Hand-over after my visit to the helicopter brand.

They sell 450-size electric model helicopters and have their electronics made under contract. They need a digital RC servo: three in each helicopter tilt the swashplate. They expect to take 100,000 servos a year. It also sells singly, so each pack holds three different horns. The brand's blue has to show on the case and last, and there must be a flat spot for a label.

**Output, at 6 V**
- 2.2 kg cm at stall and 0.09 s for 60 degrees, drawing about 4.5 W stalled. The supply is 4.8 to 6 V.
- The pushrod sits 10.5 mm from the output axis. It pulls 0.7 kg for long spells; a full stall lasts seconds.
- The swashplate is corrected all the time, so quick reversals matter. Play at the horn should stay under 1.5 degrees.
- Normal use is 45 degrees each way, but other builders want at least 75. A wrong set-up must not drive the position sensor past its end.

**Fit**
- The airframe has an opening of 23.3 x 12.4 mm and two M2 screws 28 mm apart on its centre line.
- Room for the case along the mounting face is 36 mm; the horn may swing past that. There is 19 mm behind that face and 16 mm in front, horn and screw included.
- 13 g class: no more than 15 g with lead and one horn.
- Standard JR three-way plug with the supply in the middle, neutral at 1520 microseconds. The receiver is up to 130 mm away along the cable.

**Use**
- Outdoors in dust, vibration and damp air, but not rain.
- Crashes are normal. Owners want to change broken gears at home with a screwdriver, without soldering.

**Price**
They aim at 8 euros ex works, packed with its horns. They would rather sell spare gears than pay for a servo that survives every crash.

The designer's answer:

The opening fixes the footprint. I make the case 22.8 x 12.0 mm, which leaves 0.25 mm at each end and 0.2 mm at each side. 2.2 kg cm is 0.216 N m, so a pushrod at 10.5 mm sees 20.6 N at stall. The lasting 0.7 kg is 6.9 N, a third of that. I size strength for the stall and heat for the third.

**Fitting 248:1 into 12 mm**

60 degrees in 0.09 s is 111 rpm. A brushed coreless motor, 8 mm across and 11 long, runs at 27,500 rpm and stalls at 1.35 mN m, so I need about 248:1. With 65% efficiency assumed, 1.35 x 248 x 0.65 gives 0.218 N m. An iron-core motor would be cheaper, but its heavier rotor slows every reversal, and this servo reverses constantly.

The motor stands upright at x = -6, beside the position sensor under the output at x = 5.5. Laid flat, it would need a crown gear to turn the drive through a right angle. Upright, every gear is a plain spur gear.

Three stages would save a gear, but each would need about 8:50 teeth. On 6 mm centres that means module 0.21, and the last teeth would be little more than half as thick. Four stages of 8:47, 9:39, 10:30 and 8:26 let the module grow from 0.2 to 0.353 as the force grows. They stack alternately on a steel pin at x = -0.5 and on the sensor's shaft. The largest wheel is 10.1 mm across in a 10.3 mm room. Wheels stand 0.3 mm apart, with 0.05 mm of end play at each thrust face.

The last mesh carries 0.216 / 0.00459 = 47 N. All-metal gears would bear that easily, but they cost more and weigh more, and the customer prefers cheap spares. So, apart from the motor's own small pinion, only the last pinion is brass, with eight teeth and a nylon wheel moulded over its stub. Gear 2 and gear 3's wheel are PA6-GF30. At stall I estimate about 116 MPa at the root notch of the output wheel, and damp PA6-GF30 bears about 105, so the output gear is a stronger nylon, PPA with 50% glass. Gear 3's wheel takes 16 N on 1.5 mm at module 0.3, in proportion about 100 MPa, and its teeth are thinner. PA6-GF30 isn't shown to hold there; its roots and gear 2's have to be worked out before release, and may need PPA too. Gear 1 sees about 1.5 N at its wheel and 5.5 N at its pinion, and is plain PA6, whose damp strength at the roots has still to be checked; its meshes get 0.07 and 0.06 mm of backlash for swelling in damp air. The last two get 0.03 and 0.02, because the horn feels those most.

The gear pin is bent by 52 N (47 / cos 25°) acting 1.75 mm from the upper end of a 7.6 mm span. That is 70 N mm on a 0.98 mm pin, or 760 MPa, so it is hardened steel, held in blind holes at both ends.

**Keeping side load off the sensor**

A potentiometer driven directly by the output is the cheapest way to know the angle, and it has no gear play of its own. Its 1.4 mm shaft also serves as the output gear's lower support; a separate support would make the servo taller. The upper support is a 5 x 8 x 2 ball bearing in the turret.

At stall the mesh puts 52 x 3.3 / 9.2 = 19 N on the lower support, and the pushrod can add 20.6 x 5 / 9.2 = 11 N. The potentiometer should not carry 30 N. A nylon guard above it therefore holds the shaft with 0.02 mm of play, against 0.1 mm in the potentiometer, and passes the load to the frame. The guard also keeps grease out. At the gear's mouth 30 N x 4.3 mm bends the shaft to about 480 MPa, so I specify hardened stainless steel; brass would bend.

A tab on the output gear runs in an arc in the cover and stops 90 degrees either side of neutral. The potentiometer turns 220 degrees, so it never reaches its own end.

**A warm motor and a blue band**

At a third of the stall current the winding makes a ninth of 4.5 W, or 0.5 W. An all-plastic case would hold that heat in. I make the middle of the case from aluminium, with a saddle that wraps about a third of the can's round and is bonded to it. The winding should then warm by about 50 K, an estimate still to be tested. Anodised, this piece is also the brand's blue. It has one constant section, so it is extruded, sawn and drilled; a die casting would need draft and takes a poorer anodised colour.

**Making it 100,000 times**

Base, cover, frame, guard, horns and nylon gears are injection moulded. The frame's motor seat, pin hole and guard seat lie in one mould half, so the 5.5 and 6.0 mm gear centres don't depend on how the halves meet. Teeth, bores and seats need a band of 0.02 mm. The brass pinions are cut from drawn pinion rod, so no teeth need cutting.

The gear stack is tallest at the output. The roof therefore slopes at 13.5 degrees toward the motor end, and the slope takes the label.

The 19 x 9.5 mm board lies in the base. Motor and potentiometer have rigid pins soldered straight into it, so there are no loose internal wires. The lead is squeezed from 1.2 to 1.0 mm between a rib of the base and a tongue of the frame, both plastic, before it reaches the solder.

Potentiometer and guard go into the frame with adhesive, and the aluminium slides up to the deck. Motor, pinion, lead and board are joined aside and pushed in from below; then the potentiometer's pins are soldered. The pin and gears follow from above, then the output gear with its bearing pressed on, the cover, the base, four screws, the label and the horn. The bearing is only a slip fit in the cover, so once the horn and those four screws are out, the cover lifts off and the gears can be reached.

**Against the note**

- Opening and screws: met, 22.8 x 12.0 mm, with 2.4 mm holes 28 mm apart. The lead's end goes in first, at a tilt.
- Room: met. 32 of 36 mm over the tabs, 16.4 of 19 behind the face, 13.9 of 16 in front to the top of the horn screw.
- Mass: met, about 13 g of the 15 by adding up the parts.
- Stall torque: 0.218 N m on paper, to be tested. That is 1% over the need on an assumed efficiency; if the gears give under 64%, the motor needs more torque. The output wheel's PPA bears over 150 MPa damp, against about 116 at its root notch; repeated stalls are to be tested too. A crash will strip the teeth, which is the price of plastic gears. PPA costs more than PA6-GF30, and its fits on the shaft, in the bearing and round the horn screw have to be tried. Its extra glass also wears the brass pinion faster, so the play has to be measured again after long running.
- Speed: missed. The 0.090 s comes from the motor's free speed, with nothing in hand for friction, so the real servo will be slower. Before release the motor needs a faster winding with the same stall torque, which the model doesn't have yet. How much faster has to be worked out from the gears' measured drag; the 4.5 W and the heat rise with it. Quick reversals are to be timed with that winding.
- Power: 6 V x 0.75 A = 4.5 W in the motor, plus under 0.1 W for the controller. Met with this winding, but not with the faster one: 10% more speed at the same stall torque takes 10% more current, so about 5 W. The brand must choose between that and a slower servo before the winding is ordered.
- Lasting 0.7 kg: to be tested for heat. There is no clutch, and a long stall at full current would burn the motor. The controller must therefore cut the current to about a third, by firmware that isn't in the model yet, once a stall outlasts the seconds in the note; it knows a stall by full drive with the potentiometer standing still. On paper a third leaves 0.073 N m for the lasting 0.072, so both the level and the delay have to be found by test, and no servo may ship before that.
- Travel: the stops allow 90 degrees each way. Reaching 75 on command rests on the controller's firmware and is to be tested. The stop's face is only 0.75 x 0.75 mm and sees 85 MPa at stall; a hit at full speed is to be tested.
- Play: to be tested. Backlash alone adds up to about 0.5 degrees; I expect 1 with the play in the bores.
- Lead and plug: met, about 150 mm outside the case for the 130 asked, with a JR plug.
- Neutral at 1520 microseconds, and running on 4.8 V: to be tested, once the controller has its firmware.
- Dust, vibration and damp: to be tested. The case closes face to face, without a gasket, and the bearing is open; if dust gets into the bearing, it needs a shielded one, which is 2.5 mm wide instead of 2 and takes a taller turret.
- Gear change: to be tested. It takes the horn's screw, four case screws and no soldering, but the output gear has to be pulled off the potentiometer's shaft, and its spare must be sold with the bearing pressed on.
- Horns and label: met, three horns and a flat of 7.1 x 10 mm. Colour: a 10.4 mm blue band shows; its lightfast dye is still to be specified and tested.
- Price: not costed, and to be worked out before tooling. Nylon gears, a single ball bearing, the directly driven potentiometer and the board without loose wires serve it.

design.py (build123d, millimetres) builds the pieces and their assembly, and ends with product, the parts list, where each made piece names the folder of its shop programs. Its other words: bodies: what moves as one, the first standing still; joins: how the copies of a body hold; joints: a tree, each at 0 in the pose drawn; stops: copies that meet at the end of a range; couples: gears, screws, belts and cables; cables: drawn only; order: each copy with the way it comes from, and how far; show: about six seconds of the product at work; beside: lies by the product; yearly: how many are made in a year; spec: the ratings, loads, sizes and flows of such a product; drives: what moves each axis; tools: tool points with their payload. Part 1 of 2:

FILE: design.py
"""Digital micro servo of the 13 g class: 2.2 kg cm and, before friction, 0.09 s for 60 degrees at 6 V, plastic gears, three horns."""

from collections import namedtuple
from math import acos, cos, pi, radians, sin, tan

from build123d import *


# Case: base, aluminium middle and gear cover, drawn together by four screws from below
CASE_L, CASE_W, CASE_R = 22.8, 12, 0.5
DRAFT = 0.5
BASE_H = 3.8
MIDDLE_H, MIDDLE_EDGE = 10.4, 0.15
COVER_Z = BASE_H + MIDDLE_H
RELIEF, RELIEF_H = 2.7, 0.6
WALL, INNER_R = 1, 0.4  # middle and base
RIM_LEAD_IN = 0.2
ROOT_R = 0.3  # in the mouldings' inside corners
FLOOR = 0.8
SEAT_R, SEAT_H = 1.9, 1.4  # the floor's thickening over each screw head
SCREW_X, SCREW_Y = 9.95, 4.55
SCREW_D, SCREW_L, SCREW_HEAD_D, SCREW_HEAD_H = 1.2, 17, 2, 0.5
SCREW_CLEAR_D, SCREW_PILOT_D, SCREW_PILOT_L = 1.4, 1, 4
BOSS_R = 1.25
CORNERS = [(sx, sy) for sx in (1, -1) for sy in (1, -1)]
SCREWS = [(sx * SCREW_X, sy * SCREW_Y) for sx, sy in CORNERS]

# Gear cover
TAB_L, TAB_Z, TAB_T = 32, 16.4, 2.5
MOUNT_PITCH, MOUNT_D = 28, 2.4  # ISO 273 clearance holes for M2
TAB_TOP = TAB_Z + TAB_T
SLOPE, SLOPE_X, ROOF_Z = 13.5, -10.8, 22.9
OUT_X, TURRET_D, TURRET_Z = 5.5, 11.6, 25.1
LOBE_D, LOBE_Z, PIN_BOSS_D = 5.1, 23.3, 2.4
TURRET_EDGE_R, TURRET_BLEND, TURRET_FOOT_R = 0.3, 0.6, 0.15
GATE_MARK_X, GATE_MARK_D, GATE_MARK_H = 0.5, 1.5, 0.1
LABEL_AT, LABEL_L, LABEL_W, LABEL_R, LABEL_T = 4.2, 6.8, 9.7, 1, 0.2
LABEL_GAP, LABEL_SINK = 0.15, 0.1
COVER_WALL, ROOF_T = 0.9, 0.95
REBATE_WALL = 0.55
WHEEL_ROOM_R, GEAR_ROOM_R, PINION_ROOM_R = 5.15, 5, 1.9
SHAFT_HOLE_D, RING_RELIEF_D, RING_RELIEF_H = 5.3, 6.6, 0.1
LEAD_IN = 0.3
# Teeth, bores, seats, hub lengths, thrust faces and the distances between them are precision-moulded within a band of 0.02; all other moulded sizes may stray by 0.1
BEARING_PRESS, BEARING_SLIP, SHAFT_PRESS = 0.02, 0.01, 0.01  # on the diameter

# Gear train, 248:1. The pinion has the profile shift and its wheel the opposite one; swell thickens the wheel's teeth at the pinion's cost.
# Shift, addendum and swell are in modules, backlash in mm: wide where gear 1's plain nylon swells with damp, close where the horn feels it.
# Undercut, in mm, deepens the pinion's roots where the wheel's tips would sweep them.
# Teeth and shafts are greased; the grease is not drawn
Mesh = namedtuple("Mesh", "module pinion wheel shift addendum swell backlash undercut", defaults=[0])
MESH_1 = Mesh(0.2, 8, 47, 0.3, 0.95, -0.2, 0.07)
MESH_2 = Mesh(0.25, 9, 39, 0.3, 0.95, -0.25, 0.06)
MESH_3 = Mesh(0.3, 10, 30, 0.25, 0.95, 0.05, 0.03)
MESH_4 = Mesh(25.4 / 72, 8, 26, 0.1, 0.9, 0.15, 0.02, 0.03)  # 72 diametral pitch
PRESSURE_ANGLE, TIP_GAP = 25, 0.05
RATIO_1, RATIO_2, RATIO_3, RATIO_4 = (mesh.wheel / mesh.pinion for mesh in (MESH_1, MESH_2, MESH_3, MESH_4))
PIN_X = OUT_X - MESH_3.module * (MESH_3.pinion + MESH_3.wheel) / 2
MOTOR_X = PIN_X - MESH_1.module * (MESH_1.pinion + MESH_1.wheel) / 2
WHEEL_1_W, WHEEL_2_W, WHEEL_3_W, WHEEL_4_W = 0.7, 1.1, 1.5, 3.2
# Two wheels can float 3 end plays toward each other, which is half their gap
WHEEL_GAP, END_PLAY, RUN_PLAY = 0.3, 0.05, 0.02
DECK_T, WELL_W, WELL_Z = 0.8, 7.2, 14  # gear 1 runs in a well across the deck
DECK_Z = COVER_Z + DECK_T
GEAR_1_Z = WELL_Z + WHEEL_GAP
GEAR_2_Z = GEAR_1_Z + WHEEL_1_W + WHEEL_GAP
GEAR_3_Z = GEAR_2_Z + WHEEL_2_W + WHEEL_GAP
OUTPUT_Z = GEAR_3_Z + WHEEL_3_W + WHEEL_GAP
PIN_BORE, PIN_L, PIN_Z, PIN_END_GAP = 1, 13, 11.1, 0.1
PIN_D = PIN_BORE - RUN_PLAY
PINION_L, PINION_BORE, PINION_Z = 1.5, 0.7, GEAR_1_Z - 2 * END_PLAY
BORE_LEAD_IN = 0.1
WEB_IN_R, WEB_OUT_R, WEB_SINK = 1.7, 3.3, 1.6
STUB_D, PINION_3_COLLAR_D = 2.8, 2
GATE_R, DIMPLE_D, DIMPLE_H = 3, 1.3, 0.3  # a dimple keeps each gate's pip under its face

# Output gear, its bearing (MR85, 5 x 8 x 2) and its stop, which lies under the bearing's seat
BEARING_BORE, BEARING_D, BEARING_W, BEARING_RING = 5, 8, 2, 0.45
SHOULDER_D, SHOULDER_H = 5.7, 0.7
BEARING_Z = OUTPUT_Z + WHEEL_4_W + SHOULDER_H
SPLINE_TEETH, SPLINE_D, SPLINE_ROOT_D, SPLINE_L = 21, 4.6, 4.1, 2.9
SPLINE_PLAY, SPLINE_GRIP = 0.04, 0.025  # a horn's socket clears tips and roots, and is narrowed to bear 0.01 tight on each flank
TRAVEL = 90  # each way from neutral
STOP_HALF, STOP_IN_R, STOP_OUT_R, STOP_H, STOP_GAP = 2 * 360 / MESH_4.wheel, 4.15, 4.9, 0.9, 0.15
CEILING_Z = OUTPUT_Z + WHEEL_4_W + STOP_GAP
SEAT_Z = CEILING_Z + STOP_H
PINION_3_L = CEILING_Z - GEAR_3_Z - END_PLAY

# Horns; an arm is (length from the axis, radii of its holes)
HORN_TOP, HORN_H, HUB_D, LARGE_HUB_D = 29.3, 4, 6.3, 6.8
HORN_RECESS_D, HORN_RECESS_H, HORN_BORE, HORN_HOLE_D, HORN_EDGE_R, HORN_DRAFT = 4.4, 0.8, 2.1, 1, 0.2, 1
HORN_RIM_D, HORN_RIM_H, HORN_RIM_DRAFT = 5.6, 0.5, 15
SOCKET_H = 2.2
LARGE_ARMS = ((12.4, (6, 8.5, 11)), (14.6, (5.5, 8, 10.5, 13)))
LARGE_W, LARGE_T, LARGE_BLEND = 4.2, 1.9, 3
SMALL_ARMS = ((10, (4.5, 6.5, 8.5)), (8.9, (5.5, 7.5)))
SMALL_W, SMALL_T, SMALL_BLEND = 3.9, 1.2, 1.8
DISC_D, DISC_T, DISC_HOLES = 19.8, 1.3, (4.5, 6.5, 8.5)
DISC_MARK_D, DISC_MARK_R, DISC_MARK_ANGLES = 1.7, 7.1, (-17, 103)
HORN_Z = HORN_TOP - HORN_H
HORN_SCREW_HEAD_D, HORN_SCREW_RIM, HORN_SCREW_HEAD_H = 4.3, 1.1, 1.8
HORN_SCREW_D, HORN_SCREW_L, HORN_PILOT_D = 2, 5, 1.7

# Coreless motor, with two rigid solder pins and a knurl for its pinion
MOTOR_D, MOTOR_L, MOTOR_SHAFT_D = 8, 11, 0.7
KNURL_D = 0.74
MOTOR_CAN, MOTOR_CAP, MAGNET_D, MAGNET_L, WINDING_T, AIR_GAP = 0.4, 1.6, 5.8, 7.4, 0.3, 0.2
MOTOR_PINS = [(1.5, side * 3) for side in (1, -1)]
TERMINAL_D, TERMINAL_PROUD, TERMINAL_POINT = 0.5, 0.5, 0.2  # the pins of motor and potentiometer

# Guard: it keeps grease off the potentiometer, and is the output's lower bearing and thrust collar
GUARD_D, GUARD_FLAT, GUARD_LEAD_IN, COLLAR_D, COLLAR_GAP = 8.4, 3.55, 0.15, 4.4, 0.15
GUARD_LEAD_W = 0.05  # of the lead-in round the rim
GUARD_Z = WELL_Z - DECK_T

# Potentiometer, D-shaped, with three rigid pins and a flatted shaft
POT_D, POT_FLAT, POT_H, POT_WALL, POT_HEADROOM = 7.9, 3.3, 4, 0.8, 0.1
POT_SHAFT_D, POT_SHAFT_FLAT, POT_GRIP_L, POT_KEY_L, POT_SHAFT_ROOM = 1.4, 0.4, 4.2, 1.8, 0.3
KEY_RIB_R, KEY_RIB_H, KEY_RIB_PITCH = 0.1, 0.04, 0.7  # crush ribs on the D-bore's flat
POT_PIN_PITCH, POT_PIN_OFFSET = 2.5, 2.4
WIPER_D, WIPER_T = 4.6, 1.2
POT_Z = GUARD_Z - POT_HEADROOM - POT_H
POT_PINS = [(-POT_PIN_OFFSET, k * POT_PIN_PITCH) for k in (-1, 0, 1)]

# Frame, and the middle case's saddle for the motor
FIT, SLIDE, PILOT_PLAY = 0.05, 0.1, 0.02  # play where a piece is located, slid in, or piloted for a mesh
POT_FLOOR, BAY_W, POCKET_MOUTH = 0.85, 7.8, 8  # the last in degrees
RIB_R, RIB_Y, RIB_ANGLES, RIB_CRUSH = 0.3, 1.7, (-60, 0, 60), 0.03
MOTOR_JAW, MOTOR_SEAT_Z, PARTS_WAY_W, PARTS_WAY_Z = 1.8, 12, 5, 4.2
SADDLE_X, SADDLE_R = MOTOR_X - MOTOR_JAW - 2 * SLIDE, MOTOR_D / 2 + SLIDE
CHANNEL_W, BRIDGE_W, BRIDGE_Z = 2.2, 2.6, 10.2
THRUST_D, PIN_PASS_D = 2.4, 1

# Board, film and lead
BOARD_L, BOARD_W, BOARD_T, BOARD_CORNER, BOARD_Z = 19, 9.5, 0.8, 1.8, 2.2
BOARD_TOP = BOARD_Z + BOARD_T
LEDGE_X, LEDGE_Y, LEDGE_W = 5.5, 4.35, 0.6
TERMINAL_HOLE_D = 0.8
MOTOR_PADS = [(MOTOR_X + x, y) for x, y in MOTOR_PINS]
POT_PADS = [(OUT_X + x, y) for x, y in POT_PINS]
LEAD_PAD_X = 7.9
FILM_D, FILM_T, FILM_NOTCH = 7.8, 0.1, 1
MOTOR_Z = BOARD_TOP + FILM_T + MOTOR_L
CORE_D = 1.2
CONDUCTOR_D, NOTCH_W, NOTCH_Z, LEAD_Z, EXIT_Z = 0.4, 3.7, 2.3, 3.2, 3
PINCH_X, PINCH_R, PINCH_GAP, TONGUE_X, TONGUE_T, TONGUE_W = 10, 0.35, 1, 9.8, 0.8, 4.6

# JR plug: three sockets at 2.54 pitch for 0.64 square pins, supply in the middle
PLUG_L, PLUG_W, PLUG_T, PLUG_PITCH, PLUG_KEY = 14, 7.8, 2.6, 2.54, 0.6
GRIP_L, GRIP_H = 4, 0.6
WINDOW_AT, WINDOW_L, LATCH_L, LATCH_W, LATCH_SINK = 5.5, 5.5, 4.1, 1.3, 0.9
CAVITY, PLUG_NOSE, PLUG_MOUTH = 1.8, 0.7, 0.9
SOCKET, SOCKET_L, SOCKET_PIN, CRIMP_D, CRIMP_L = 1.5, 6.2, 0.64, 1.5, 5.6

OUTPUT_ANGLE = -7
GEAR_3_ANGLE = -OUTPUT_ANGLE * RATIO_4 + 180 / MESH_4.pinion
GEAR_2_ANGLE = -GEAR_3_ANGLE * RATIO_3 + 180 / MESH_3.pinion
GEAR_1_ANGLE = -GEAR_2_ANGLE * RATIO_2
ROTOR_ANGLE = -GEAR_1_ANGLE * RATIO_1
DISC_AT, DISC_ANGLE = (-24, -12.5, 0), 19
SMALL_AT, SMALL_ANGLE = (-7.7, -25.7, 0), 3.5
PLUG_AT, PLUG_TURN, PLUG_TILT, PLUG_ROLL = (15.5, -5.3), -8, 14, 6
# The red core's way from the case to the plug, each point with the way across to the white core
LEAD_WAY = [
    ((15.9, -0.1, 3.1), (0.1, -1, -0.2)),
    ((20.5, 0.9, 3.1), (0.2, -0.9, -0.2)),
    ((25.4, 2.3, 3.7), (0.2, -0.9, -0.2)),
    ((29.8, 2.5, 5.6), (0.1, -0.8, -0.4)),
    ((32, 0.3, 9), (0.4, -0.6, -0.6)),
    ((31.1, -4.5, 14), (0.7, -0.6, -0.3)),
    ((27.1, -11.3, 18), (0.8, -0.6, -0.1)),
    ((22.4, -17.3, 19), (0.8, -0.6, 0)),
    ((19.2, -21.1, 15.5), (0.8, -0.6, -0.1)),
    ((18.5, -21.6, 9.9), (0.8, -0.5, -0.1)),
    ((19, -20.2, 4.8), (0.8, -0.6, -0.1)),
    ((22.6, -14.5, 1.1), (0.9, -0.5, 0)),
    ((27.1, -5.8, 1), (0.9, -0.4, 0)),
    ((32, 4.7, 1.3), (0.9, -0.3, 0)),
    ((32.8, 8.8, 4.3), (0.9, -0.3, 0.1)),
    ((32, 9.2, 8.6), (0.9, -0.3, 0.2)),
    ((29.4, 4.6, 13), (0.9, -0.2, 0.3)),
    ((27.1, -2.8, 14.5), (0.9, -0.2, 0.3)),
    ((26.1, -11.4, 13.1), (0.9, -0.1, 0.2)),
    ((25.5, -18.5, 9.7), (0.7, 0, -0.4)),
    ((22, -22.8, 7.6), (0.5, -0.2, -0.6)),
    ((19, -24.2, 6.5), (0, -0.7, -0.3)),
    ((15.6, -22.7, 5.8), (-1.2, -0.9, 0.1)),
]

UP = (Align.CENTER, Align.CENTER, Align.MIN)
DOWN = (Align.CENTER, Align.CENTER, Align.MAX)
SLOPE_PLANE = Plane(origin=(SLOPE_X, 0, TAB_TOP), x_dir=(cos(radians(SLOPE)), 0, sin(radians(SLOPE))), z_dir=(-sin(radians(SLOPE)), 0, cos(radians(SLOPE))))


def level(z, x=0):
    return Plane(origin=(x, 0, z))


def polar(radius, angle):
    return radius * cos(angle), radius * sin(angle)


def tip_radius(mesh, wheel):
    return mesh.module * ((mesh.wheel / 2 - mesh.shift if wheel else mesh.pinion / 2 + mesh.shift) + mesh.addendum)


def gear_sketch(mesh, wheel, z=0):
    """The wheel or the pinion of a mesh: involute teeth with full round roots, one tooth on +x."""
    teeth, shift, swell = (mesh.wheel, -mesh.shift, mesh.swell) if wheel else (mesh.pinion, mesh.shift, -mesh.swell)
    alpha, step = radians(PRESSURE_ANGLE), 2 * pi / teeth
    base = mesh.module * teeth / 2 * cos(alpha)
    tip = tip_radius(mesh, wheel)
    root = tip - 2 * mesh.addendum * mesh.module - TIP_GAP - (0 if wheel else mesh.undercut)
    thickness = pi / 2 + 2 * shift * tan(alpha) + swell - mesh.backlash / mesh.module / 2

    def roll(radius):
        return acos(min(base / radius, 1))

    def half(radius):
        return thickness / teeth + tan(alpha) - alpha - tan(roll(radius)) + roll(radius)

    # The flank's foot, where the root's round runs into it without a notch
    foot = max(base, root)
    for _ in range(12):
        gap = step / 2 - half(foot)
        foot = max(base, root * cos(roll(foot) + gap) / (cos(roll(foot)) - sin(gap)))

    # A wheel's flank is one arc through points of its involute and a pinion's two
    flank = [foot + (tip - foot) * part for part in ((0, 0.5, 1) if wheel else (0, 0.1, 0.3, 0.65, 1))]
    with BuildSketch(level(z)) as outline:
        with BuildLine():
            for k in range(teeth):
                rising = [polar(r, k * step - half(r)) for r in flank]
                falling = [polar(r, k * step + half(r)) for r in reversed(flank)]
                points = [*rising, polar(tip, k * step), *falling, polar(root, (k + 0.5) * step), polar(foot, (k + 1) * step - half(foot))]
                for first in range(0, len(points) - 1, 2):
                    ThreePointArc(*points[first:first + 3])
        make_face()
    return outline.sketch


def spline_sketch(z, play=0, grip=0):
    """The 21-tooth serration that carries a horn; play widens its diameters, and grip narrows each flank."""
    step = 2 * pi / SPLINE_TEETH
    tooth = ((SPLINE_ROOT_D, -1, 0.4), (SPLINE_D, -1, 0.12), (SPLINE_D, 1, 0.12), (SPLINE_ROOT_D, 1, 0.4))
    with BuildSketch(level(z)) as outline:
        Polygon(*[polar((d + play) / 2, k * step + side * (part * step - 2 * grip / d)) for k in range(SPLINE_TEETH) for d, side, part in tooth], align=None)
    return outline.sketch


def room_sketch(z, wall, boss_r=BOSS_R, corner_r=INNER_R):
    """The case's inside, a wall's thickness in from its outside and clear of the four screw bosses."""
    with BuildSketch(level(z)) as outline:
        Rectangle(CASE_L - 2 * wall, CASE_W - 2 * wall)
        with Locations(*[(sx * (SCREW_X + boss_r), sy * (SCREW_Y + boss_r)) for sx, sy in CORNERS]):
            RectangleRounded(4 * boss_r, 4 * boss_r, boss_r, mode=Mode.SUBTRACT)
        on_wall = [v for v in outline.vertices() if abs(v.X) > CASE_L / 2 - wall - 0.01 or abs(v.Y) > CASE_W / 2 - wall - 0.01]
        fillet(on_wall, corner_r)
    return outline.sketch


def void_sketch():
    """The middle case's inside, whose end is a saddle round the motor's can."""
    with BuildSketch() as outline:
        add(room_sketch(0, WALL))
        with Locations((SADDLE_X, 0)):
            Rectangle(CASE_L, CASE_W, align=(Align.MAX, Align.CENTER), mode=Mode.SUBTRACT)
        with Locations((MOTOR_X, 0)):
            Circle(SADDLE_R)
        fillet(outline.vertices().filter_by_position(Axis.X, SADDLE_X - 0.01, SADDLE_X + 0.01), INNER_R)
    return outline.sketch


def turret_sketch(turret_d, lobe_d):
    """A circle round the output, blended into a smaller one round the gear pin."""
    big, small, apart = turret_d / 2 + TURRET_BLEND, lobe_d / 2 + TURRET_BLEND, OUT_X - PIN_X
    out, pin = Vector(OUT_X, 0), Vector(PIN_X, 0)
    blend = pin + Vector(polar(small, acos((apart**2 + small**2 - big**2) / (2 * apart * small))))
    on_turret, on_lobe = (blend + (centre - blend).normalized() * TURRET_BLEND for centre in (out, pin))
    with BuildSketch(level(TAB_TOP)) as outline:
        with BuildLine():
            ThreePointArc((on_turret.X, -on_turret.Y), (OUT_X + turret_d / 2, 0), on_turret)
            ThreePointArc(on_lobe, (PIN_X - lobe_d / 2, 0), (on_lobe.X, -on_lobe.Y))
            mirror(RadiusArc(on_turret, on_lobe, TURRET_BLEND), Plane.XZ)
        make_face()
    return outline.sketch


def d_sketch(z, diameter, flat, x=0):
    """A circle with a flat on its -x side."""
    with BuildSketch(level(z, x)) as outline:
        Circle(diameter / 2)
        with Locations((-flat, 0)):
            Rectangle(diameter, diameter, align=(Align.MAX, Align.CENTER), mode=Mode.SUBTRACT)
    return outline.sketch


def rib_sketch(z, diameter, flat):
    """Five crush ribs round a D on the output's axis; the three on its round balance the two on its flat."""
    back = RIB_R - RIB_CRUSH
    with BuildSketch(level(z, OUT_X)) as ribs:
        with Locations(*[polar(diameter / 2 + back, radians(a)) for a in RIB_ANGLES], *[(-flat - back, side * RIB_Y) for side in (1, -1)]):
            Circle(RIB_R)
    return ribs.sketch


def sector_sketch(z, inner_r, outer_r, half_angle, x=0):
    """Part of a ring, symmetric about +x."""
    a = radians(half_angle)
    with BuildSketch(level(z, x)) as outline:
        with BuildLine():
            ThreePointArc(polar(outer_r, -a), (outer_r, 0), polar(outer_r, a))
            Line(polar(outer_r, a), polar(inner_r, a))
            ThreePointArc(polar(inner_r, a), (inner_r, 0), polar(inner_r, -a))
            Line(polar(inner_r, -a), polar(outer_r, -a))
        make_face()
    return outline.sketch


def turned_sketch(*points):
    """Half a section (radius, height), to be revolved about z."""
    with BuildSketch(Plane.XZ) as outline:
        Polygon(*points, align=None)
    return outline.sketch


def bore_sketch(diameter, length):
    """Half the section of a through bore with a lead-in at its lower mouth."""
    r = diameter / 2
    return turned_sketch((0, 0), (r + BORE_LEAD_IN, 0), (r, BORE_LEAD_IN), (r, length), (0, length))


def dimple_sketch():
    with BuildSketch() as outline:
        with Locations((GATE_R, 0)):
            Circle(DIMPLE_D / 2)
    return outline.sketch


def make_base():
    with BuildPart() as base:
        with BuildSketch(level(BASE_H)):
            RectangleRounded(CASE_L, CASE_W, CASE_R)
        extrude(amount=-BASE_H, taper=DRAFT)
        extrude(room_sketch(SEAT_H, WALL), amount=BASE_H, mode=Mode.SUBTRACT)
        chamfer(base.faces().sort_by(Axis.Z)[-1].inner_wires()[0].edges(), RIM_LEAD_IN)
        with BuildPart(mode=Mode.SUBTRACT) as well:
            extrude(room_sketch(FLOOR, WALL, SEAT_R), amount=SEAT_H - FLOOR)
            fillet(well.edges().group_by(Axis.Z)[0], ROOT_R)
        # Reliefs and holes for the case screws
        with BuildSketch():
            with Locations(*[(sx * CASE_L / 2, sy * CASE_W / 2) for sx, sy in CORNERS]):
                RectangleRounded(2 * RELIEF, 2 * RELIEF, BOSS_R)
        extrude(amount=RELIEF_H, mode=Mode.SUBTRACT)
        with Locations(*SCREWS):
            Cylinder(SCREW_CLEAR_D / 2, BASE_H, align=UP, mode=Mode.SUBTRACT)
        # Four ledges bear the board against the frame's feet
        with Locations(*[(sx * LEDGE_X, sy * (LEDGE_Y + WALL / 2), BOARD_Z) for sx, sy in CORNERS]):
            Box(LEDGE_W, WALL, BOARD_Z - FLOOR, align=DOWN)
        # The lead's notch, and inside it a rib that pinches the lead against the frame's tongue
        with Locations((PINCH_X - PINCH_R, 0, FLOOR)):
            Box(WALL, NOTCH_W, NOTCH_Z - FLOOR, align=(Align.MIN, Align.CENTER, Align.MIN))
        with Locations((CASE_L / 2, 0, NOTCH_Z)):
            Box(3 * WALL, NOTCH_W, BASE_H, align=UP, mode=Mode.SUBTRACT)
        with Locations((PINCH_X, 0, NOTCH_Z)):
            Cylinder(PINCH_R, NOTCH_W, rotation=(90, 0, 0))
    return base.part


def make_middle_case():
    with BuildPart() as middle:
        with BuildSketch():
            RectangleRounded(CASE_L, CASE_W, CASE_R)
        extrude(amount=MIDDLE_H)
        chamfer(middle.edges().filter_by(Axis.Z, reverse=True), MIDDLE_EDGE)
        extrude(void_sketch(), amount=MIDDLE_H, mode=Mode.SUBTRACT)
        with Locations(*SCREWS):
            Cylinder(SCREW_CLEAR_D / 2, MIDDLE_H, align=UP, mode=Mode.SUBTRACT)
        # Both ends are alike, and chamfered inside and out, so that no sharp edge meets the lead
        chamfer([edge for end in middle.faces().filter_by(Plane.XY) for wire in end.inner_wires() for edge in wire.edges()], RIM_LEAD_IN)
    return middle.part


def make_gear_cover():
    with BuildPart() as cover:
        # Sloped hood, tabs and skirt
        with BuildSketch(level(TAB_Z)):
            RectangleRounded(CASE_L, CASE_W, CASE_R)
        extrude(amount=ROOF_Z - TAB_Z, taper=DRAFT)
        split(bisect_by=SLOPE_PLANE, keep=Keep.BOTTOM)
        with BuildSketch(level(TAB_Z)):
            RectangleRounded(TAB_L, CASE_W, CASE_R)
        extrude(amount=TAB_T, taper=DRAFT)
        with BuildSketch(level(COVER_Z)):
            RectangleRounded(CASE_L, CASE_W, CASE_R)
        extrude(amount=TAB_Z - COVER_Z)
        # Lobe over the last pinion, then the turret over the bearing with its boss over the gear pin, all blended
        for turret_d, lobe_d, top in ((TURRET_D - FIT, LOBE_D, LOBE_Z), (TURRET_D, PIN_BOSS_D, TURRET_Z)):
            with BuildPart():
                drum = extrude(turret_sketch(turret_d, lobe_d), amount=top - TAB_TOP, taper=DRAFT)
                fillet(drum.edges().group_by(Axis.Z)[-1], TURRET_EDGE_R)
        foot = cover.faces().filter_by(SLOPE_PLANE)[0].edges().filter_by(GeomType.LINE, reverse=True)
        fillet([edge for edge in foot if edge.center().X > PIN_X - LOBE_D], TURRET_FOOT_R)
        with Locations((GATE_MARK_X, 0, TURRET_Z)):
            Cylinder(GATE_MARK_D / 2, GATE_MARK_H, align=DOWN, mode=Mode.SUBTRACT)
        with BuildSketch(SLOPE_PLANE):
            with Locations((LABEL_AT, 0)):
                RectangleRounded(LABEL_L + 2 * LABEL_GAP, LABEL_W + 2 * LABEL_GAP, LABEL_R)
        extrude(amount=-LABEL_SINK, mode=Mode.SUBTRACT)
        with GridLocations(MOUNT_PITCH, 0, 2, 1):
            Cylinder(MOUNT_D / 2, TURRET_Z, align=UP, mode=Mode.SUBTRACT)
        # Gear room, with a rebate for the deck's rim
        with BuildPart(mode=Mode.SUBTRACT) as room:
            extrude(room_sketch(DECK_Z, COVER_WALL), amount=ROOF_Z - ROOF_T - DECK_Z)
            draft(room.faces().sort_by(Axis.Z)[1:-1], level(DECK_Z), DRAFT)
            split(bisect_by=SLOPE_PLANE.offset(-ROOF_T), keep=Keep.BOTTOM)
        extrude(room_sketch(COVER_Z, REBATE_WALL), amount=DECK_T, mode=Mode.SUBTRACT)
        chamfer(cover.faces().sort_by(Axis.Z)[0].inner_wires()[0].edges(), BORE_LEAD_IN)
        with Locations((OUT_X, 0, DECK_Z)):
            Cylinder(WHEEL_ROOM_R, GEAR_3_Z - DECK_Z, align=UP, mode=Mode.SUBTRACT)
        with Locations((OUT_X, 0, CEILING_Z)):
            Cylinder(GEAR_ROOM_R, CEILING_Z - GEAR_3_Z, align=DOWN, mode=Mode.SUBTRACT)
        with Locations((PIN_X, 0, CEILING_Z)):
            Cylinder(PINION_ROOM_R, WHEEL_4_W, align=DOWN, mode=Mode.SUBTRACT)
        # The bearing's way in, and round it the arc that the stop tab runs in; the arc's ends are the stops
        with Locations((OUT_X, 0, CEILING_Z)):
            Cylinder(STOP_IN_R, STOP_H, align=UP, mode=Mode.SUBTRACT)
        extrude(sector_sketch(CEILING_Z, SHAFT_HOLE_D / 2, GEAR_ROOM_R, TRAVEL + STOP_HALF, OUT_X), amount=STOP_H, mode=Mode.SUBTRACT)
        # Above them the bearing's seat, whole all round and a slip fit; its shoulder touches the outer ring only
        seat_r, seat_h = (BEARING_D + BEARING_SLIP) / 2, BEARING_Z + BEARING_W - SEAT_Z
        with Locations((OUT_X, 0, SEAT_Z)):
            Cone(STOP_IN_R, seat_r, BORE_LEAD_IN, align=UP, mode=Mode.SUBTRACT)
            Cylinder(seat_r, seat_h, align=UP, mode=Mode.SUBTRACT)
            Cylinder(RING_RELIEF_D / 2, seat_h + RING_RELIEF_H, align=UP, mode=Mode.SUBTRACT)
            Cylinder(SHAFT_HOLE_D / 2, TURRET_Z - SEAT_Z, align=UP, mode=Mode.SUBTRACT)
        # Blind holes for the gear pin and the case screws
        with Locations((PIN_X, 0, CEILING_Z)):
            Cylinder(PIN_D / 2, PIN_Z + PIN_L + PIN_END_GAP - CEILING_Z, align=UP, mode=Mode.SUBTRACT)
            Cone(PIN_D / 2 + BORE_LEAD_IN, PIN_D / 2, BORE_LEAD_IN, align=UP, mode=Mode.SUBTRACT)
        with Locations(*[(x, y, COVER_Z) for x, y in SCREWS]):
            Cylinder(SCREW_PILOT_D / 2, SCREW_PILOT_L, align=UP, mode=Mode.SUBTRACT)
            Cone(SCREW_CLEAR_D / 2, SCREW_PILOT_D / 2, LEAD_IN, align=UP, mode=Mode.SUBTRACT)
    return cover.part


def make_label():
    with BuildPart() as label:
        with BuildSketch():
            RectangleRounded(LABEL_L, LABEL_W, LABEL_R)
        extrude(amount=LABEL_T)
    return label.part


def make_frame():
    with BuildPart() as frame:
        # The deck's rim lies on the middle case; the body below it reaches into the base and bears on the board
        extrude(room_sketch(COVER_Z, REBATE_WALL + FIT, BOSS_R + FIT), amount=DECK_T)
        extrude(room_sketch(COVER_Z, WALL + SLIDE, BOSS_R + SLIDE, INNER_R - SLIDE), amount=BOARD_TOP - COVER_Z, taper=DRAFT)
        with Locations((PIN_X, 0, WELL_Z)):
            Box(WELL_W, CASE_W, DECK_Z - WELL_Z, align=UP, mode=Mode.SUBTRACT)
        # The motor's seat, its drafted way in from below, and the window for the middle case's saddle
        with BuildSketch(level(MOTOR_SEAT_Z, MOTOR_X)) as seat:
            Circle((MOTOR_D + PILOT_PLAY) / 2)
        extrude(amount=DECK_Z - MOTOR_SEAT_Z, mode=Mode.SUBTRACT)
        extrude(seat.sketch, amount=BOARD_TOP - MOTOR_SEAT_Z, taper=-DRAFT, mode=Mode.SUBTRACT)
        with BuildSketch(level(COVER_Z, MOTOR_X - MOTOR_JAW)):
            Rectangle(MOTOR_D, CASE_W, align=(Align.MAX, Align.CENTER))
        extrude(amount=BOARD_TOP - COVER_Z, taper=-DRAFT, mode=Mode.SUBTRACT)
        # Bay and way over the board's parts, and pockets beside the gear pin's bridge
        with BuildSketch(level(POT_Z - POT_FLOOR, -CHANNEL_W / 2)):
            Rectangle(CASE_L, BAY_W, align=(Align.MIN, Align.CENTER))
        extrude(amount=BOARD_TOP - POT_Z + POT_FLOOR, taper=-DRAFT, mode=Mode.SUBTRACT)
        with Locations((MOTOR_X, 0, PARTS_WAY_Z)):
            Box(MOTOR_D, PARTS_WAY_W, PARTS_WAY_Z, align=(Align.MIN, Align.CENTER, Align.MAX), mode=Mode.SUBTRACT)
        with BuildSketch(level(BRIDGE_Z)):
            RectangleRounded(CHANNEL_W - 2 * FIT, BAY_W - 2 * FIT, INNER_R)
        extrude(amount=POT_Z - POT_FLOOR - BRIDGE_Z, mode=Mode.SUBTRACT)
        with BuildSketch(level(WELL_Z - DECK_T)):
            RectangleRounded(CHANNEL_W - 2 * FIT, BAY_W - 2 * FIT, INNER_R)
            Rectangle(CHANNEL_W, BRIDGE_W, mode=Mode.SUBTRACT)
        extrude(amount=BRIDGE_Z - WELL_Z + DECK_T, taper=-DRAFT, mode=Mode.SUBTRACT)
        # Tongue over the lead, which keeps the pinch off the aluminium
        with BuildSketch(level(POT_Z - POT_FLOOR, TONGUE_X)):
            Rectangle(TONGUE_T, TONGUE_W)
        extrude(amount=NOTCH_Z + PINCH_R + PINCH_GAP - POT_Z + POT_FLOOR, taper=DRAFT)
        # Keyed pocket for the potentiometer, with five crush ribs that centre and clock it, and a slot for its pins
        extrude(d_sketch(POT_Z, POT_D + FIT, POT_FLAT + FIT / 2, OUT_X), amount=GUARD_Z - POT_Z, taper=-DRAFT, mode=Mode.SUBTRACT)
        extrude(rib_sketch(POT_Z, POT_D, POT_FLAT), amount=POT_H - LEAD_IN)
        with BuildSketch(level(POT_Z, OUT_X - POT_PIN_OFFSET)):
            SlotCenterToCenter(2 * POT_PIN_PITCH, PIN_PASS_D, rotation=90)
        extrude(amount=-POT_FLOOR, mode=Mode.SUBTRACT)
        # The guard's seat, on a ledge clear of the potentiometer, with a tapered mouth and five more ribs
        guard_seat = (GUARD_D + FIT, GUARD_FLAT + FIT / 2, OUT_X)
        extrude(d_sketch(GUARD_Z, *guard_seat), amount=WELL_Z - GUARD_Z, mode=Mode.SUBTRACT)
        extrude(d_sketch(WELL_Z, *guard_seat), amount=DECK_Z - WELL_Z, taper=-POCKET_MOUTH, mode=Mode.SUBTRACT)
        extrude(rib_sketch(GUARD_Z, GUARD_D, GUARD_FLAT), amount=WELL_Z - GUARD_Z)
        # Thrust boss under gear 1, and the gear pin's blind hole; the cover's traps it there
        with Locations((PIN_X, 0, WELL_Z)):
            Cylinder(THRUST_D / 2, WHEEL_GAP - END_PLAY, align=UP)
        with Locations((PIN_X, 0, GEAR_1_Z - END_PLAY)):
            Cylinder(PIN_D / 2, GEAR_1_Z - END_PLAY - PIN_Z, align=DOWN, mode=Mode.SUBTRACT)
            Cone(PIN_D / 2, PIN_D / 2 + BORE_LEAD_IN, BORE_LEAD_IN, align=DOWN, mode=Mode.SUBTRACT)
    return frame.part


def make_guard():
    height = GEAR_2_Z - END_PLAY - GUARD_Z
    with BuildPart() as guard:
        extrude(d_sketch(0, GUARD_D, GUARD_FLAT), amount=DECK_T)
        # The flat's lead-in clocks the guard; the rim's is slender, and leaves a face that stands on the frame's ledge
        chamfer(guard.edges().group_by(Axis.Z)[0].filter_by(GeomType.LINE), GUARD_LEAD_IN)
        revolve(turned_sketch((GUARD_D / 2 - GUARD_LEAD_W, 0), (GUARD_D / 2 + GUARD_LEAD_W, 0), (GUARD_D / 2 + GUARD_LEAD_W, 2 * GUARD_LEAD_IN)), Axis.Z, mode=Mode.SUBTRACT)
        # Thrust collar under gear 2, cut away where gear 1's wheel passes
        with BuildSketch(level(DECK_T)):
            Circle(COLLAR_D / 2)
            with Locations((PIN_X - OUT_X, 0)):
                Circle(tip_radius(MESH_1, True) + COLLAR_GAP, mode=Mode.SUBTRACT)
        extrude(amount=height - DECK_T)
        # The shaft runs closer here than in the potentiometer, so side loads go into the frame
        revolve(bore_sketch(POT_SHAFT_D + RUN_PLAY, height), Axis.Z, mode=Mode.SUBTRACT)
        extrude(dimple_sketch(), amount=DIMPLE_H, mode=Mode.SUBTRACT)
    return guard.part


def make_motor_pinion():
    with BuildPart() as pinion:
        extrude(gear_sketch(MESH_1, False), amount=PINION_L)
        revolve(bore_sketch(PINION_BORE, PINION_L), Axis.Z, mode=Mode.SUBTRACT)
    return pinion.part


def make_gear_1():
    height = GEAR_3_Z - GEAR_1_Z - END_PLAY
    with BuildPart() as gear:
        extrude(gear_sketch(MESH_1, True), amount=WHEEL_1_W)
        extrude(gear_sketch(MESH_2, False, WHEEL_1_W), amount=height - WHEEL_1_W)
        revolve(bore_sketch(PIN_BORE, height), Axis.Z, mode=Mode.SUBTRACT)
        extrude(dimple_sketch(), amount=DIMPLE_H, mode=Mode.SUBTRACT)
    return gear.part


def make_gear_2():
    height = OUTPUT_Z - GEAR_2_Z - END_PLAY
    with BuildPart() as gear:
        extrude(gear_sketch(MESH_2, True), amount=WHEEL_2_W)
        extrude(gear_sketch(MESH_3, False, WHEEL_2_W), amount=height - WHEEL_2_W)
        revolve(bore_sketch(POT_SHAFT_D + RUN_PLAY, height), Axis.Z, mode=Mode.SUBTRACT)
        extrude(dimple_sketch(), amount=DIMPLE_H, mode=Mode.SUBTRACT)
    return gear.part


def stub_sketch():
    """The last pinion's teeth, turned down to key its wheel."""
    with BuildSketch() as outline:
        add(gear_sketch(MESH_4, False))
        Circle(STUB_D / 2, mode=Mode.INTERSECT)
    return outline.sketch


def make_gear_3_pinion():
    with BuildPart() as pinion:
        extrude(stub_sketch(), amount=WHEEL_3_W)
        extrude(gear_sketch(MESH_4, False, WHEEL_3_W), amount=WHEEL_GAP + WHEEL_4_W)
        Cylinder(PINION_3_COLLAR_D / 2, PINION_3_L, align=UP)
        revolve(bore_sketch(PIN_BORE, PINION_3_L), Axis.Z, mode=Mode.SUBTRACT)
    return pinion.part


def make_gear_3_wheel():
    with BuildPart() as wheel:
        extrude(gear_sketch(MESH_3, True), amount=WHEEL_3_W)
        extrude(stub_sketch(), amount=WHEEL_3_W, mode=Mode.SUBTRACT)
        extrude(dimple_sketch(), amount=DIMPLE_H, mode=Mode.SUBTRACT)
    return wheel.part


def make_output_gear():
    top = HORN_Z + SOCKET_H - OUTPUT_Z
    with BuildPart() as gear:
        # Journal and spline, each with its lead-in
        extrude(spline_sketch(top - SPLINE_L), amount=SPLINE_L)
        revolve(turned_sketch((SPLINE_D / 2 - LEAD_IN, top), (SPLINE_D / 2 + LEAD_IN, top - 2 * LEAD_IN), (SPLINE_D / 2 + LEAD_IN, top)), Axis.Z, mode=Mode.SUBTRACT)
        journal = Cylinder((BEARING_BORE + BEARING_PRESS) / 2, top - SPLINE_L, align=UP, mode=Mode.PRIVATE)
        add(journal.chamfer(BORE_LEAD_IN, None, journal.edges().sort_by(Axis.Z)[-1:]))
        Cylinder(SHOULDER_D / 2, WHEEL_4_W + SHOULDER_H, align=UP)
        # Wheel, cored from below, with the stop tab on four filled gaps that never mesh
        extrude(gear_sketch(MESH_4, True), amount=WHEEL_4_W)
        extrude(sector_sketch(0, STOP_IN_R, STOP_OUT_R, STOP_HALF), amount=WHEEL_4_W + STOP_H)
        with BuildSketch(Plane.XZ) as coring:
            with Locations((WEB_IN_R, 0)):
                Rectangle(WEB_OUT_R - WEB_IN_R, WEB_SINK, align=Align.MIN)
            fillet(coring.vertices().group_by(Axis.Y)[-1], ROOT_R)
        revolve(axis=Axis.Z, mode=Mode.SUBTRACT)
        # Bore for the potentiometer's shaft, three diameters long: round where the shaft is bent most, then a D whose two crush ribs take out the play.
        # It is deeper than the shaft, so a push on the horn ends on gear 2 and the guard.
        key_z, bore, flat = POT_GRIP_L - POT_KEY_L + POT_SHAFT_ROOM, POT_SHAFT_D - SHAFT_PRESS, POT_SHAFT_FLAT
        with BuildSketch():
            add(d_sketch(0, bore, flat))
            with Locations(*[(KEY_RIB_H - KEY_RIB_R - flat, side * KEY_RIB_PITCH / 2) for side in (1, -1)]):
                Circle(KEY_RIB_R, mode=Mode.SUBTRACT)
        extrude(amount=key_z + POT_KEY_L, mode=Mode.SUBTRACT)
        Cylinder(bore / 2, key_z, align=UP, mode=Mode.SUBTRACT)
        Cone(bore / 2 + BORE_LEAD_IN, bore / 2, BORE_LEAD_IN, align=UP, mode=Mode.SUBTRACT)
        # Pilot hole for the horn screw, open into that bore
        with Locations((0, 0, top)):
            Cylinder(HORN_PILOT_D / 2, top - key_z - POT_KEY_L, align=DOWN, mode=Mode.SUBTRACT)
            Cone(HORN_PILOT_D / 2, HORN_SCREW_D / 2, LEAD_IN, align=DOWN, mode=Mode.SUBTRACT)
    return gear.part


def cross_sketch(z, arms, width, blend):
    """Two round-ended bars, blended where they cross."""
    with BuildSketch(level(z)) as outline:
        for (length, _), angle in zip(arms, (0, 90)):
            SlotOverall(2 * length, width, rotation=angle)
        fillet([v for v in outline.vertices() if max(abs(v.X), abs(v.Y)) < width], blend)
    return outline.sketch


def horn(plate, thickness, hub_d, holes_x, holes_y):
    """A plate on a splined hub, with a rimmed recess for the screw's head and rows of link holes."""
    with BuildPart() as part:
        extrude(plate, amount=thickness, taper=HORN_DRAFT)
        fillet(part.edges().group_by(Axis.Z)[-1], HORN_EDGE_R)
        with BuildSketch(level(HORN_H - thickness)):
            Circle(hub_d / 2)
        extrude(amount=thickness - HORN_H, taper=HORN_DRAFT)
        underside = part.faces().filter_by(Plane.XY).sort_by(Axis.Z)[1]
        fillet(underside.inner_wires()[0].edges(), ROOT_R)
        extrude(spline_sketch(0, SPLINE_PLAY, SPLINE_GRIP), amount=SOCKET_H, mode=Mode.SUBTRACT)
        Cone(SPLINE_D / 2 + BORE_LEAD_IN, SPLINE_D / 2 - LEAD_IN, LEAD_IN + BORE_LEAD_IN, align=UP, mode=Mode.SUBTRACT)
        with BuildSketch(level(HORN_H)):
            Circle(HORN_RIM_D / 2)
        extrude(amount=HORN_RIM_H, taper=HORN_RIM_DRAFT)
        face = part.faces().filter_by(Plane.XY).sort_by(Axis.Z)[-2]
        fillet(face.inner_wires()[0].edges(), HORN_EDGE_R)
        with Locations((0, 0, HORN_H + HORN_RIM_H)):
            CounterBoreHole(HORN_BORE / 2, HORN_RECESS_D / 2, HORN_RIM_H + HORN_RECESS_H)
        with Locations(*[(side * r, 0, HORN_H) for r in holes_x for side in (1, -1)], *[(0, side * r, HORN_H) for r in holes_y for side in (1, -1)]):
            Hole(HORN_HOLE_D / 2)
    return part.part


def make_large_cross_horn():
    return horn(cross_sketch(HORN_H - LARGE_T, LARGE_ARMS, LARGE_W, LARGE_BLEND), LARGE_T, LARGE_HUB_D, LARGE_ARMS[0][1], LARGE_ARMS[1][1])


def make_small_cross_horn():
    return horn(cross_sketch(HORN_H - SMALL_T, SMALL_ARMS, SMALL_W, SMALL_BLEND), SMALL_T, HUB_D, SMALL_ARMS[0][1], SMALL_ARMS[1][1])


def make_disc_horn():
    with BuildSketch(level(HORN_H - DISC_T)) as disc:
        Circle(DISC_D / 2)
    with BuildPart() as part:
        add(horn(disc.sketch, DISC_T, HUB_D, DISC_HOLES, DISC_HOLES))
        # Two round mould marks
        with Locations(*[(*polar(DISC_MARK_R, radians(a)), HORN_H) for a in DISC_MARK_ANGLES]):
            Cylinder(DISC_MARK_D / 2, GATE_MARK_H, align=DOWN, mode=Mode.SUBTRACT)
    return part.part


def board_outline(length=BOARD_L, width=BOARD_W, corner=BOARD_CORNER):
    x, y, c = length / 2, width / 2, corner
    return [(x, c - y), (x, y - c), (x - c, y), (c - x, y), (-x, y - c), (-x, c - y), (c - x, -y), (x - c, -y)]


def make_board():
    with BuildPart() as board:
        with BuildSketch():
            Polygon(*board_outline(), align=None)
            with Locations(*POT_PADS, *MOTOR_PADS):
                Circle(TERMINAL_HOLE_D / 2, mode=Mode.SUBTRACT)
        extrude(amount=BOARD_T)
    return board.part


def film_sketch():
    """A disc, notched round the motor's pins."""
    with BuildSketch() as outline:
        Circle(FILM_D / 2)
        with Locations(*[(x, y + FILM_NOTCH / 2 * y / abs(y)) for x, y in MOTOR_PINS]):
            SlotCenterToCenter(FILM_NOTCH, FILM_NOTCH, rotation=90, mode=Mode.SUBTRACT)
    return outline.sketch


def make_insulating_film():
    with BuildPart() as film:
        extrude(film_sketch(), amount=FILM_T)
    return film.part


def terminal_pin(length):
    """A rigid solder pin that hangs from z = 0, pointed to find its hole in the board."""
    with BuildPart(mode=Mode.PRIVATE) as pin:
        Cylinder(TERMINAL_D / 2, length, align=DOWN)
        chamfer(pin.edges().sort_by(Axis.Z)[0], TERMINAL_POINT)
    return pin.part


def make_motor():
    """Can, end cap with its pins, and the fixed central magnet; z = 0 is the can's front face."""
    inside = MOTOR_D / 2 - MOTOR_CAN
    pin = terminal_pin(FILM_T + BOARD_T + TERMINAL_PROUD)
    with BuildPart() as motor:
        Cylinder(MOTOR_D / 2, MOTOR_L, align=DOWN)
        chamfer(motor.edges().filter_by(GeomType.CIRCLE), LEAD_IN)
        with Locations((0, 0, -2 * MOTOR_CAN)):
            Cylinder(inside, MOTOR_L - MOTOR_CAP - 2 * MOTOR_CAN, align=DOWN, mode=Mode.SUBTRACT)
            Cylinder(MAGNET_D / 2, MAGNET_L, align=DOWN)
        Cylinder((MOTOR_SHAFT_D + FIT) / 2, MOTOR_L - MOTOR_CAN, align=DOWN, mode=Mode.SUBTRACT)
        with Locations(*[(x, y, -MOTOR_L) for x, y in MOTOR_PINS]):
            add(pin)
    return motor.part


def make_motor_rotor():
    """Shaft, commutator hub and cup winding."""
    shaft, cup = MOTOR_SHAFT_D / 2, MAGNET_D / 2 + AIR_GAP
    tip, tail = PINION_Z + PINION_L - MOTOR_Z, MOTOR_CAN + FIT - MOTOR_L
    hub_top, hub_bottom, rim = -2 * MOTOR_CAN - MAGNET_L - AIR_GAP, MOTOR_CAP + AIR_GAP - MOTOR_L, -2 * MOTOR_CAN - 2 * AIR_GAP
    with BuildPart() as rotor:
        revolve(turned_sketch((0, tail), (shaft, tail), (shaft, hub_bottom), (cup + WINDING_T, hub_bottom), (cup + WINDING_T, rim), (cup, rim), (cup, hub_top),
                              (shaft, hub_top), (shaft, tip - BORE_LEAD_IN), (shaft - BORE_LEAD_IN, tip), (0, tip)), Axis.Z)
        with Locations((0, 0, tip - BORE_LEAD_IN)):
            Cylinder(KNURL_D / 2, PINION_L - 2 * BORE_LEAD_IN, align=DOWN)
    return rotor.part


def make_potentiometer():
    """The shaft's tail meets the floor of its bore long before the wiper's carrier meets the track."""
    pin = terminal_pin(POT_Z - BOARD_Z + TERMINAL_PROUD)
    with BuildPart() as pot:
        extrude(d_sketch(0, POT_D, POT_FLAT), amount=POT_H)
        chamfer(pot.edges().group_by(Axis.Z)[0], LEAD_IN)
        with Locations((0, 0, 2 * POT_WALL)):
            Cylinder(WIPER_D / 2 + AIR_GAP, WIPER_T + 2 * AIR_GAP, align=UP, mode=Mode.SUBTRACT)
        with Locations((0, 0, POT_WALL)):
            Cylinder((POT_SHAFT_D + SLIDE) / 2, POT_H, align=UP, mode=Mode.SUBTRACT)
        with Locations(*POT_PINS):
            add(pin)
    return pot.part


def make_potentiometer_shaft():
    """Flatted shaft with the wiper's carrier, which also keeps it in its body."""
    key_z = OUTPUT_Z + POT_GRIP_L - POT_KEY_L - POT_Z
    with BuildPart() as shaft:
        extrude(d_sketch(key_z, POT_SHAFT_D, POT_SHAFT_FLAT), amount=POT_KEY_L)
        chamfer(shaft.edges().group_by(Axis.Z)[-1], BORE_LEAD_IN)
        with Locations((0, 0, POT_WALL + FIT)):
            Cylinder(POT_SHAFT_D / 2, key_z - POT_WALL - FIT, align=UP)
        with Locations((0, 0, 2 * POT_WALL + AIR_GAP)):
            Cylinder(WIPER_D / 2, WIPER_T, align=UP)
    return shaft.part


def make_gear_pin():
    with BuildPart() as pin:
        Cylinder(PIN_D / 2, PIN_L, align=UP)
        chamfer(pin.edges().filter_by(GeomType.CIRCLE), BORE_LEAD_IN)
    return pin.part


def make_bearing_outer_ring():
    with BuildPart() as ring:
        Cylinder(BEARING_D / 2, BEARING_W, align=UP)
        chamfer(ring.edges().filter_by(GeomType.CIRCLE), BORE_LEAD_IN)
        Cylinder(BEARING_BORE / 2 + BEARING_RING + FIT, BEARING_W, align=UP, mode=Mode.SUBTRACT)
    return ring.part


def make_bearing_inner_ring():
    with BuildPart() as ring:
        Cylinder(BEARING_BORE / 2 + BEARING_RING, BEARING_W, align=UP)
        Cylinder(BEARING_BORE / 2, BEARING_W, align=UP, mode=Mode.SUBTRACT)
    return ring.part

def tapping_screw(diameter, length, head_d, rim, head_h):
    """A thread-forming screw with a domed, cross-recessed head; the head bears on z = 0."""
    r, span = diameter / 2, head_d / 4
    with BuildPart() as screw:
        with BuildSketch(Plane.XZ):
            with BuildLine():
                Polyline((0, head_h), (0, -length), (r * 0.6, -length), (r, r - length), (r, 0), (head_d / 2, 0), (head_d / 2, rim))
                TangentArc((0, head_h), (head_d / 2, rim), tangent=(1, 0))
            make_face()
        revolve(axis=Axis.Z)
        for plane in (Plane.XZ, Plane.YZ):
            with BuildSketch(plane):
                Polygon((-span, head_h), (-span / 4, head_h / 4), (span / 4, head_h / 4), (span, head_h), align=None)
            extrude(amount=span / 5, both=True, mode=Mode.SUBTRACT)
    return screw.part


def make_case_screw():
    return tapping_screw(SCREW_D, SCREW_L, SCREW_HEAD_D, 2 * SCREW_HEAD_H / 3, SCREW_HEAD_H)


def make_horn_screw():
    return tapping_screw(HORN_SCREW_D, HORN_SCREW_L, HORN_SCREW_HEAD_D, HORN_SCREW_RIM, HORN_SCREW_HEAD_H)


def make_plug_housing():
    """The mouth is at y = 0 and the wires leave toward -y."""
    with BuildPart() as plug:
        # The nose has the two key bevels; the tail is square, with a grip underneath
        Box(PLUG_W, WINDOW_AT, PLUG_T, align=(Align.CENTER, Align.MAX, Align.CENTER))
        chamfer(plug.edges().filter_by(Axis.Y).group_by(Axis.Z)[-1], PLUG_KEY)
        with Locations((0, -WINDOW_AT, 0)):
            Box(PLUG_W, PLUG_L - WINDOW_AT, PLUG_T, align=(Align.CENTER, Align.MAX, Align.CENTER))
        with Locations((0, -PLUG_L, -PLUG_T / 2)):
            Box(PLUG_W, GRIP_L, GRIP_H, align=(Align.CENTER, Align.MIN, Align.MAX))
        with Locations((0, -WINDOW_AT, PLUG_T / 2)):
            Box(PLUG_W, WINDOW_L, LATCH_SINK, align=(Align.CENTER, Align.MAX, Align.MAX), mode=Mode.SUBTRACT)
        with GridLocations(PLUG_PITCH, 0, 3, 1):
            Box(PLUG_MOUTH, 2 * PLUG_NOSE, PLUG_MOUTH, mode=Mode.SUBTRACT)
            with Locations((0, -PLUG_NOSE, 0)):
                Box(CAVITY, PLUG_L, CAVITY, align=(Align.CENTER, Align.MAX, Align.CENTER), mode=Mode.SUBTRACT)
            # A window over each socket, and the latch that catches behind its box
            with Locations((0, -WINDOW_AT, 0)):
                Box(CAVITY, WINDOW_L, PLUG_T, align=(Align.CENTER, Align.MAX, Align.MIN), mode=Mode.SUBTRACT)
            with Locations((0, -WINDOW_AT - WINDOW_L, CRIMP_D / 2)):
                Box(LATCH_W, LATCH_L, (PLUG_T - CRIMP_D) / 2, align=(Align.CENTER, Align.MIN, Align.MIN))
    return plug.part


def make_plug_socket():
    with BuildPart() as socket:
        with BuildSketch(Plane.XZ.offset(PLUG_NOSE)):
            Rectangle(SOCKET, CAVITY)
            Rectangle(SOCKET_PIN, SOCKET_PIN, mode=Mode.SUBTRACT)
        extrude(amount=SOCKET_L)
        with BuildSketch(Plane.XZ.offset(PLUG_NOSE + SOCKET_L)):
            Circle(CRIMP_D / 2)
        extrude(amount=CRIMP_L)
        with BuildSketch(Plane.XZ.offset(PLUG_NOSE + SOCKET_L + CRIMP_L)):
            Circle(CORE_D / 2)
        extrude(amount=-CRIMP_L / 2, mode=Mode.SUBTRACT)
    return socket.part


PLUG_Z = (PLUG_W * sin(radians(PLUG_ROLL)) + PLUG_T * cos(radians(PLUG_ROLL))) / 2 * cos(radians(PLUG_TILT))
PLUG_PLACE = Pos(*PLUG_AT, PLUG_Z) * Rot(0, 0, PLUG_TURN) * Rot(-PLUG_TILT, 0, 0) * Rot(0, PLUG_ROLL, 0)


def lead_core(side):
    """From the board's edge, through the notch and round the coil into its socket: black is -1, red 0, white 1."""
    inside = [Vector(x, -side * CORE_D, z) for x, z in ((BOARD_L / 2, LEAD_Z), (CASE_L / 2, EXIT_Z))]
    coil = [Vector(point) + Vector(across).normalized() * side * CORE_D for point, across in LEAD_WAY[:-1]]
    fan = Vector(LEAD_WAY[-1][0]) + Vector(LEAD_WAY[-1][1]) * side * CORE_D
    plug = [(PLUG_PLACE * Pos(-side * PLUG_PITCH, -y, 0)).position for y in (PLUG_L, PLUG_NOSE + SOCKET_L + CRIMP_L / 2)]
    points = [*inside, *coil, fan, *plug]
    steps = [(b - a).normalized() for a, b in zip(points, points[1:])]
    ways = [steps[0], steps[0], *[(a + b).normalized() for a, b in zip(steps[1:-2], steps[2:-1])], steps[-1], steps[-1]]
    return [["case", list(point), list(way)] for point, way in zip(points, ways)]


def stripped_end(side):
    """A core's bare conductor, soldered flat on its pad."""
    return [["case", [x, -side * CORE_D, z], [1, 0, 0]] for x, z in ((LEAD_PAD_X - CORE_D / 2, BOARD_TOP + CONDUCTOR_D / 2), (BOARD_L / 2, LEAD_Z))]


if __name__ == "__main__":
    case_screw, plug_socket = make_case_screw(), make_plug_socket()
    assembly = Compound(children=[
        Location((0, 0, 0)) * make_base(),  # Base-1
        Location((0, 0, BASE_H)) * make_middle_case(),  # Middle case-1
        Location((0, 0, 0)) * make_gear_cover(),  # Gear cover-1
        Location(SLOPE_PLANE) * Location((LABEL_AT, 0, -LABEL_SINK)) * make_label(),  # Label-1
        Location((0, 0, 0)) * make_frame(),  # Frame-1
        Location((OUT_X, 0, GUARD_Z)) * make_guard(),  # Guard-1
        Location((0, 0, BOARD_Z)) * make_board(),  # Board-1
        Location((MOTOR_X, 0, BOARD_TOP)) * make_insulating_film(),  # Insulating film-1
        Location((MOTOR_X, 0, MOTOR_Z)) * make_motor(),  # Motor-1
        Location((MOTOR_X, 0, MOTOR_Z), ROTOR_ANGLE) * make_motor_rotor(),  # Motor rotor-1
        Location((MOTOR_X, 0, PINION_Z), ROTOR_ANGLE) * make_motor_pinion(),  # Motor pinion-1
        Location((PIN_X, 0, PIN_Z)) * make_gear_pin(),  # Gear pin-1
        Location((PIN_X, 0, GEAR_1_Z), GEAR_1_ANGLE) * make_gear_1(),  # Gear 1-1
        Location((OUT_X, 0, GEAR_2_Z), GEAR_2_ANGLE) * make_gear_2(),  # Gear 2-1
        Location((PIN_X, 0, GEAR_3_Z), GEAR_3_ANGLE) * make_gear_3_pinion(),  # Gear 3 pinion-1
        Location((PIN_X, 0, GEAR_3_Z), GEAR_3_ANGLE) * make_gear_3_wheel(),  # Gear 3 wheel-1
        Location((OUT_X, 0, OUTPUT_Z), OUTPUT_ANGLE) * make_output_gear(),  # Output gear-1
        Location((OUT_X, 0, POT_Z)) * make_potentiometer(),  # Potentiometer-1
        Location((OUT_X, 0, POT_Z), OUTPUT_ANGLE) * make_potentiometer_shaft(),  # Potentiometer shaft-1
        Location((OUT_X, 0, BEARING_Z)) * make_bearing_outer_ring(),  # Bearing outer ring-1
        Location((OUT_X, 0, BEARING_Z)) * make_bearing_inner_ring(),  # Bearing inner ring-1
        *[Location((x, y, RELIEF_H), (180, 0, 0)) * case_screw for x, y in SCREWS],  # Case screw
        Location((OUT_X, 0, HORN_Z), OUTPUT_ANGLE) * make_large_cross_horn(),  # Large cross horn-1
        Location((OUT_X, 0, HORN_TOP - HORN_RECESS_H), OUTPUT_ANGLE) * make_horn_screw(),  # Horn screw-1
        Location(SMALL_AT, SMALL_ANGLE) * make_small_cross_horn(),  # Small cross horn-1
        Location(DISC_AT, DISC_ANGLE) * make_disc_horn(),  # Disc horn-1
        PLUG_PLACE * make_plug_housing(),  # Plug housing-1
        *[PLUG_PLACE * Location((k * PLUG_PITCH, 0, 0)) * plug_socket for k in (-1, 0, 1)],  # Plug socket
    ])

BLACK, NATURAL, GEAR_WHITE = "#161616 plastic", "#dcdad8 plastic", "#f0ede2 plastic"
MOTOR = "coreless DC motor 8 x 11, 6 V 0.75 A stalled, 27500 rpm, 1.35 mN m, knurled 0.7 shaft, solder pins"
POTENTIOMETER = "servo potentiometer 5 k, 220 degrees, 8 mm, flatted 1.4 shaft of hardened stainless steel"
BEARING = "open ball bearing MR85 5 x 8 x 2"
PLUG = "JR servo plug for supply and signal, 6 V 3 A, 3 crimp contacts at 2.54 mm"
CASE_SCREWS = [f"Case screw-{k}" for k in (1, 2, 3, 4)]
PLUG_PARTS = ["Plug housing-1", "Plug socket-1", "Plug socket-2", "Plug socket-3"]
RANGE = [-TRAVEL - OUTPUT_ANGLE, TRAVEL - OUTPUT_ANGLE]
ABOVE, BELOW = [0, 0, 1], [0, 0, -1]
LINK_X, LINK_Y = polar(LARGE_ARMS[1][1][2], radians(OUTPUT_ANGLE - 90))  # the hole that takes the ball link

product = {
    "name": "Digital micro servo",
    "yearly": 100000,
    "pieces": {
        "Base": {"folder": "base", "material": "PA6-GF30", "finish": BLACK},
        "Middle case": {"folder": "middle_case", "material": "aluminium 6063-T6", "finish": "#1f3470 anodised aluminium"},
        "Gear cover": {"folder": "gear_cover", "material": "PA6-GF30", "finish": BLACK},
        "Label": {"folder": "label", "material": "PET", "finish": "#2a2c78 plastic"},
        "Frame": {"folder": "frame", "material": "PA6-GF30", "finish": BLACK},
        "Guard": {"folder": "guard", "material": "PA6", "finish": BLACK},
        "Board": {"folder": "board", "material": "FR4", "finish": "green mask"},
        "Insulating film": {"folder": "insulating_film", "material": "PET", "finish": "#d9a520 plastic"},
        "Motor pinion": {"folder": "motor_pinion", "material": "brass C360", "finish": "brass"},
        "Gear 1": {"folder": "gear_1", "material": "PA6", "finish": GEAR_WHITE},
        "Gear 2": {"folder": "gear_2", "material": "PA6-GF30", "finish": GEAR_WHITE},
        "Gear 3 pinion": {"folder": "gear_3_pinion", "material": "brass C360", "finish": "brass"},
        "Gear 3 wheel": {"folder": "gear_3_wheel", "material": "PA6-GF30", "finish": GEAR_WHITE},
        "Output gear": {"folder": "output_gear", "material": "PPA-GF50", "finish": GEAR_WHITE},
        "Large cross horn": {"folder": "large_cross_horn", "material": "PA6", "finish": NATURAL},
        "Small cross horn": {"folder": "small_cross_horn", "material": "PA6", "finish": NATURAL},
        "Disc horn": {"folder": "disc_horn", "material": "PA6", "finish": NATURAL},
        "Motor": {"bought": MOTOR, "material": "steel", "finish": "nickel", "grams": 2.4},
        "Motor rotor": {"bought": MOTOR, "material": "steel", "finish": "copper", "grams": 0.45},
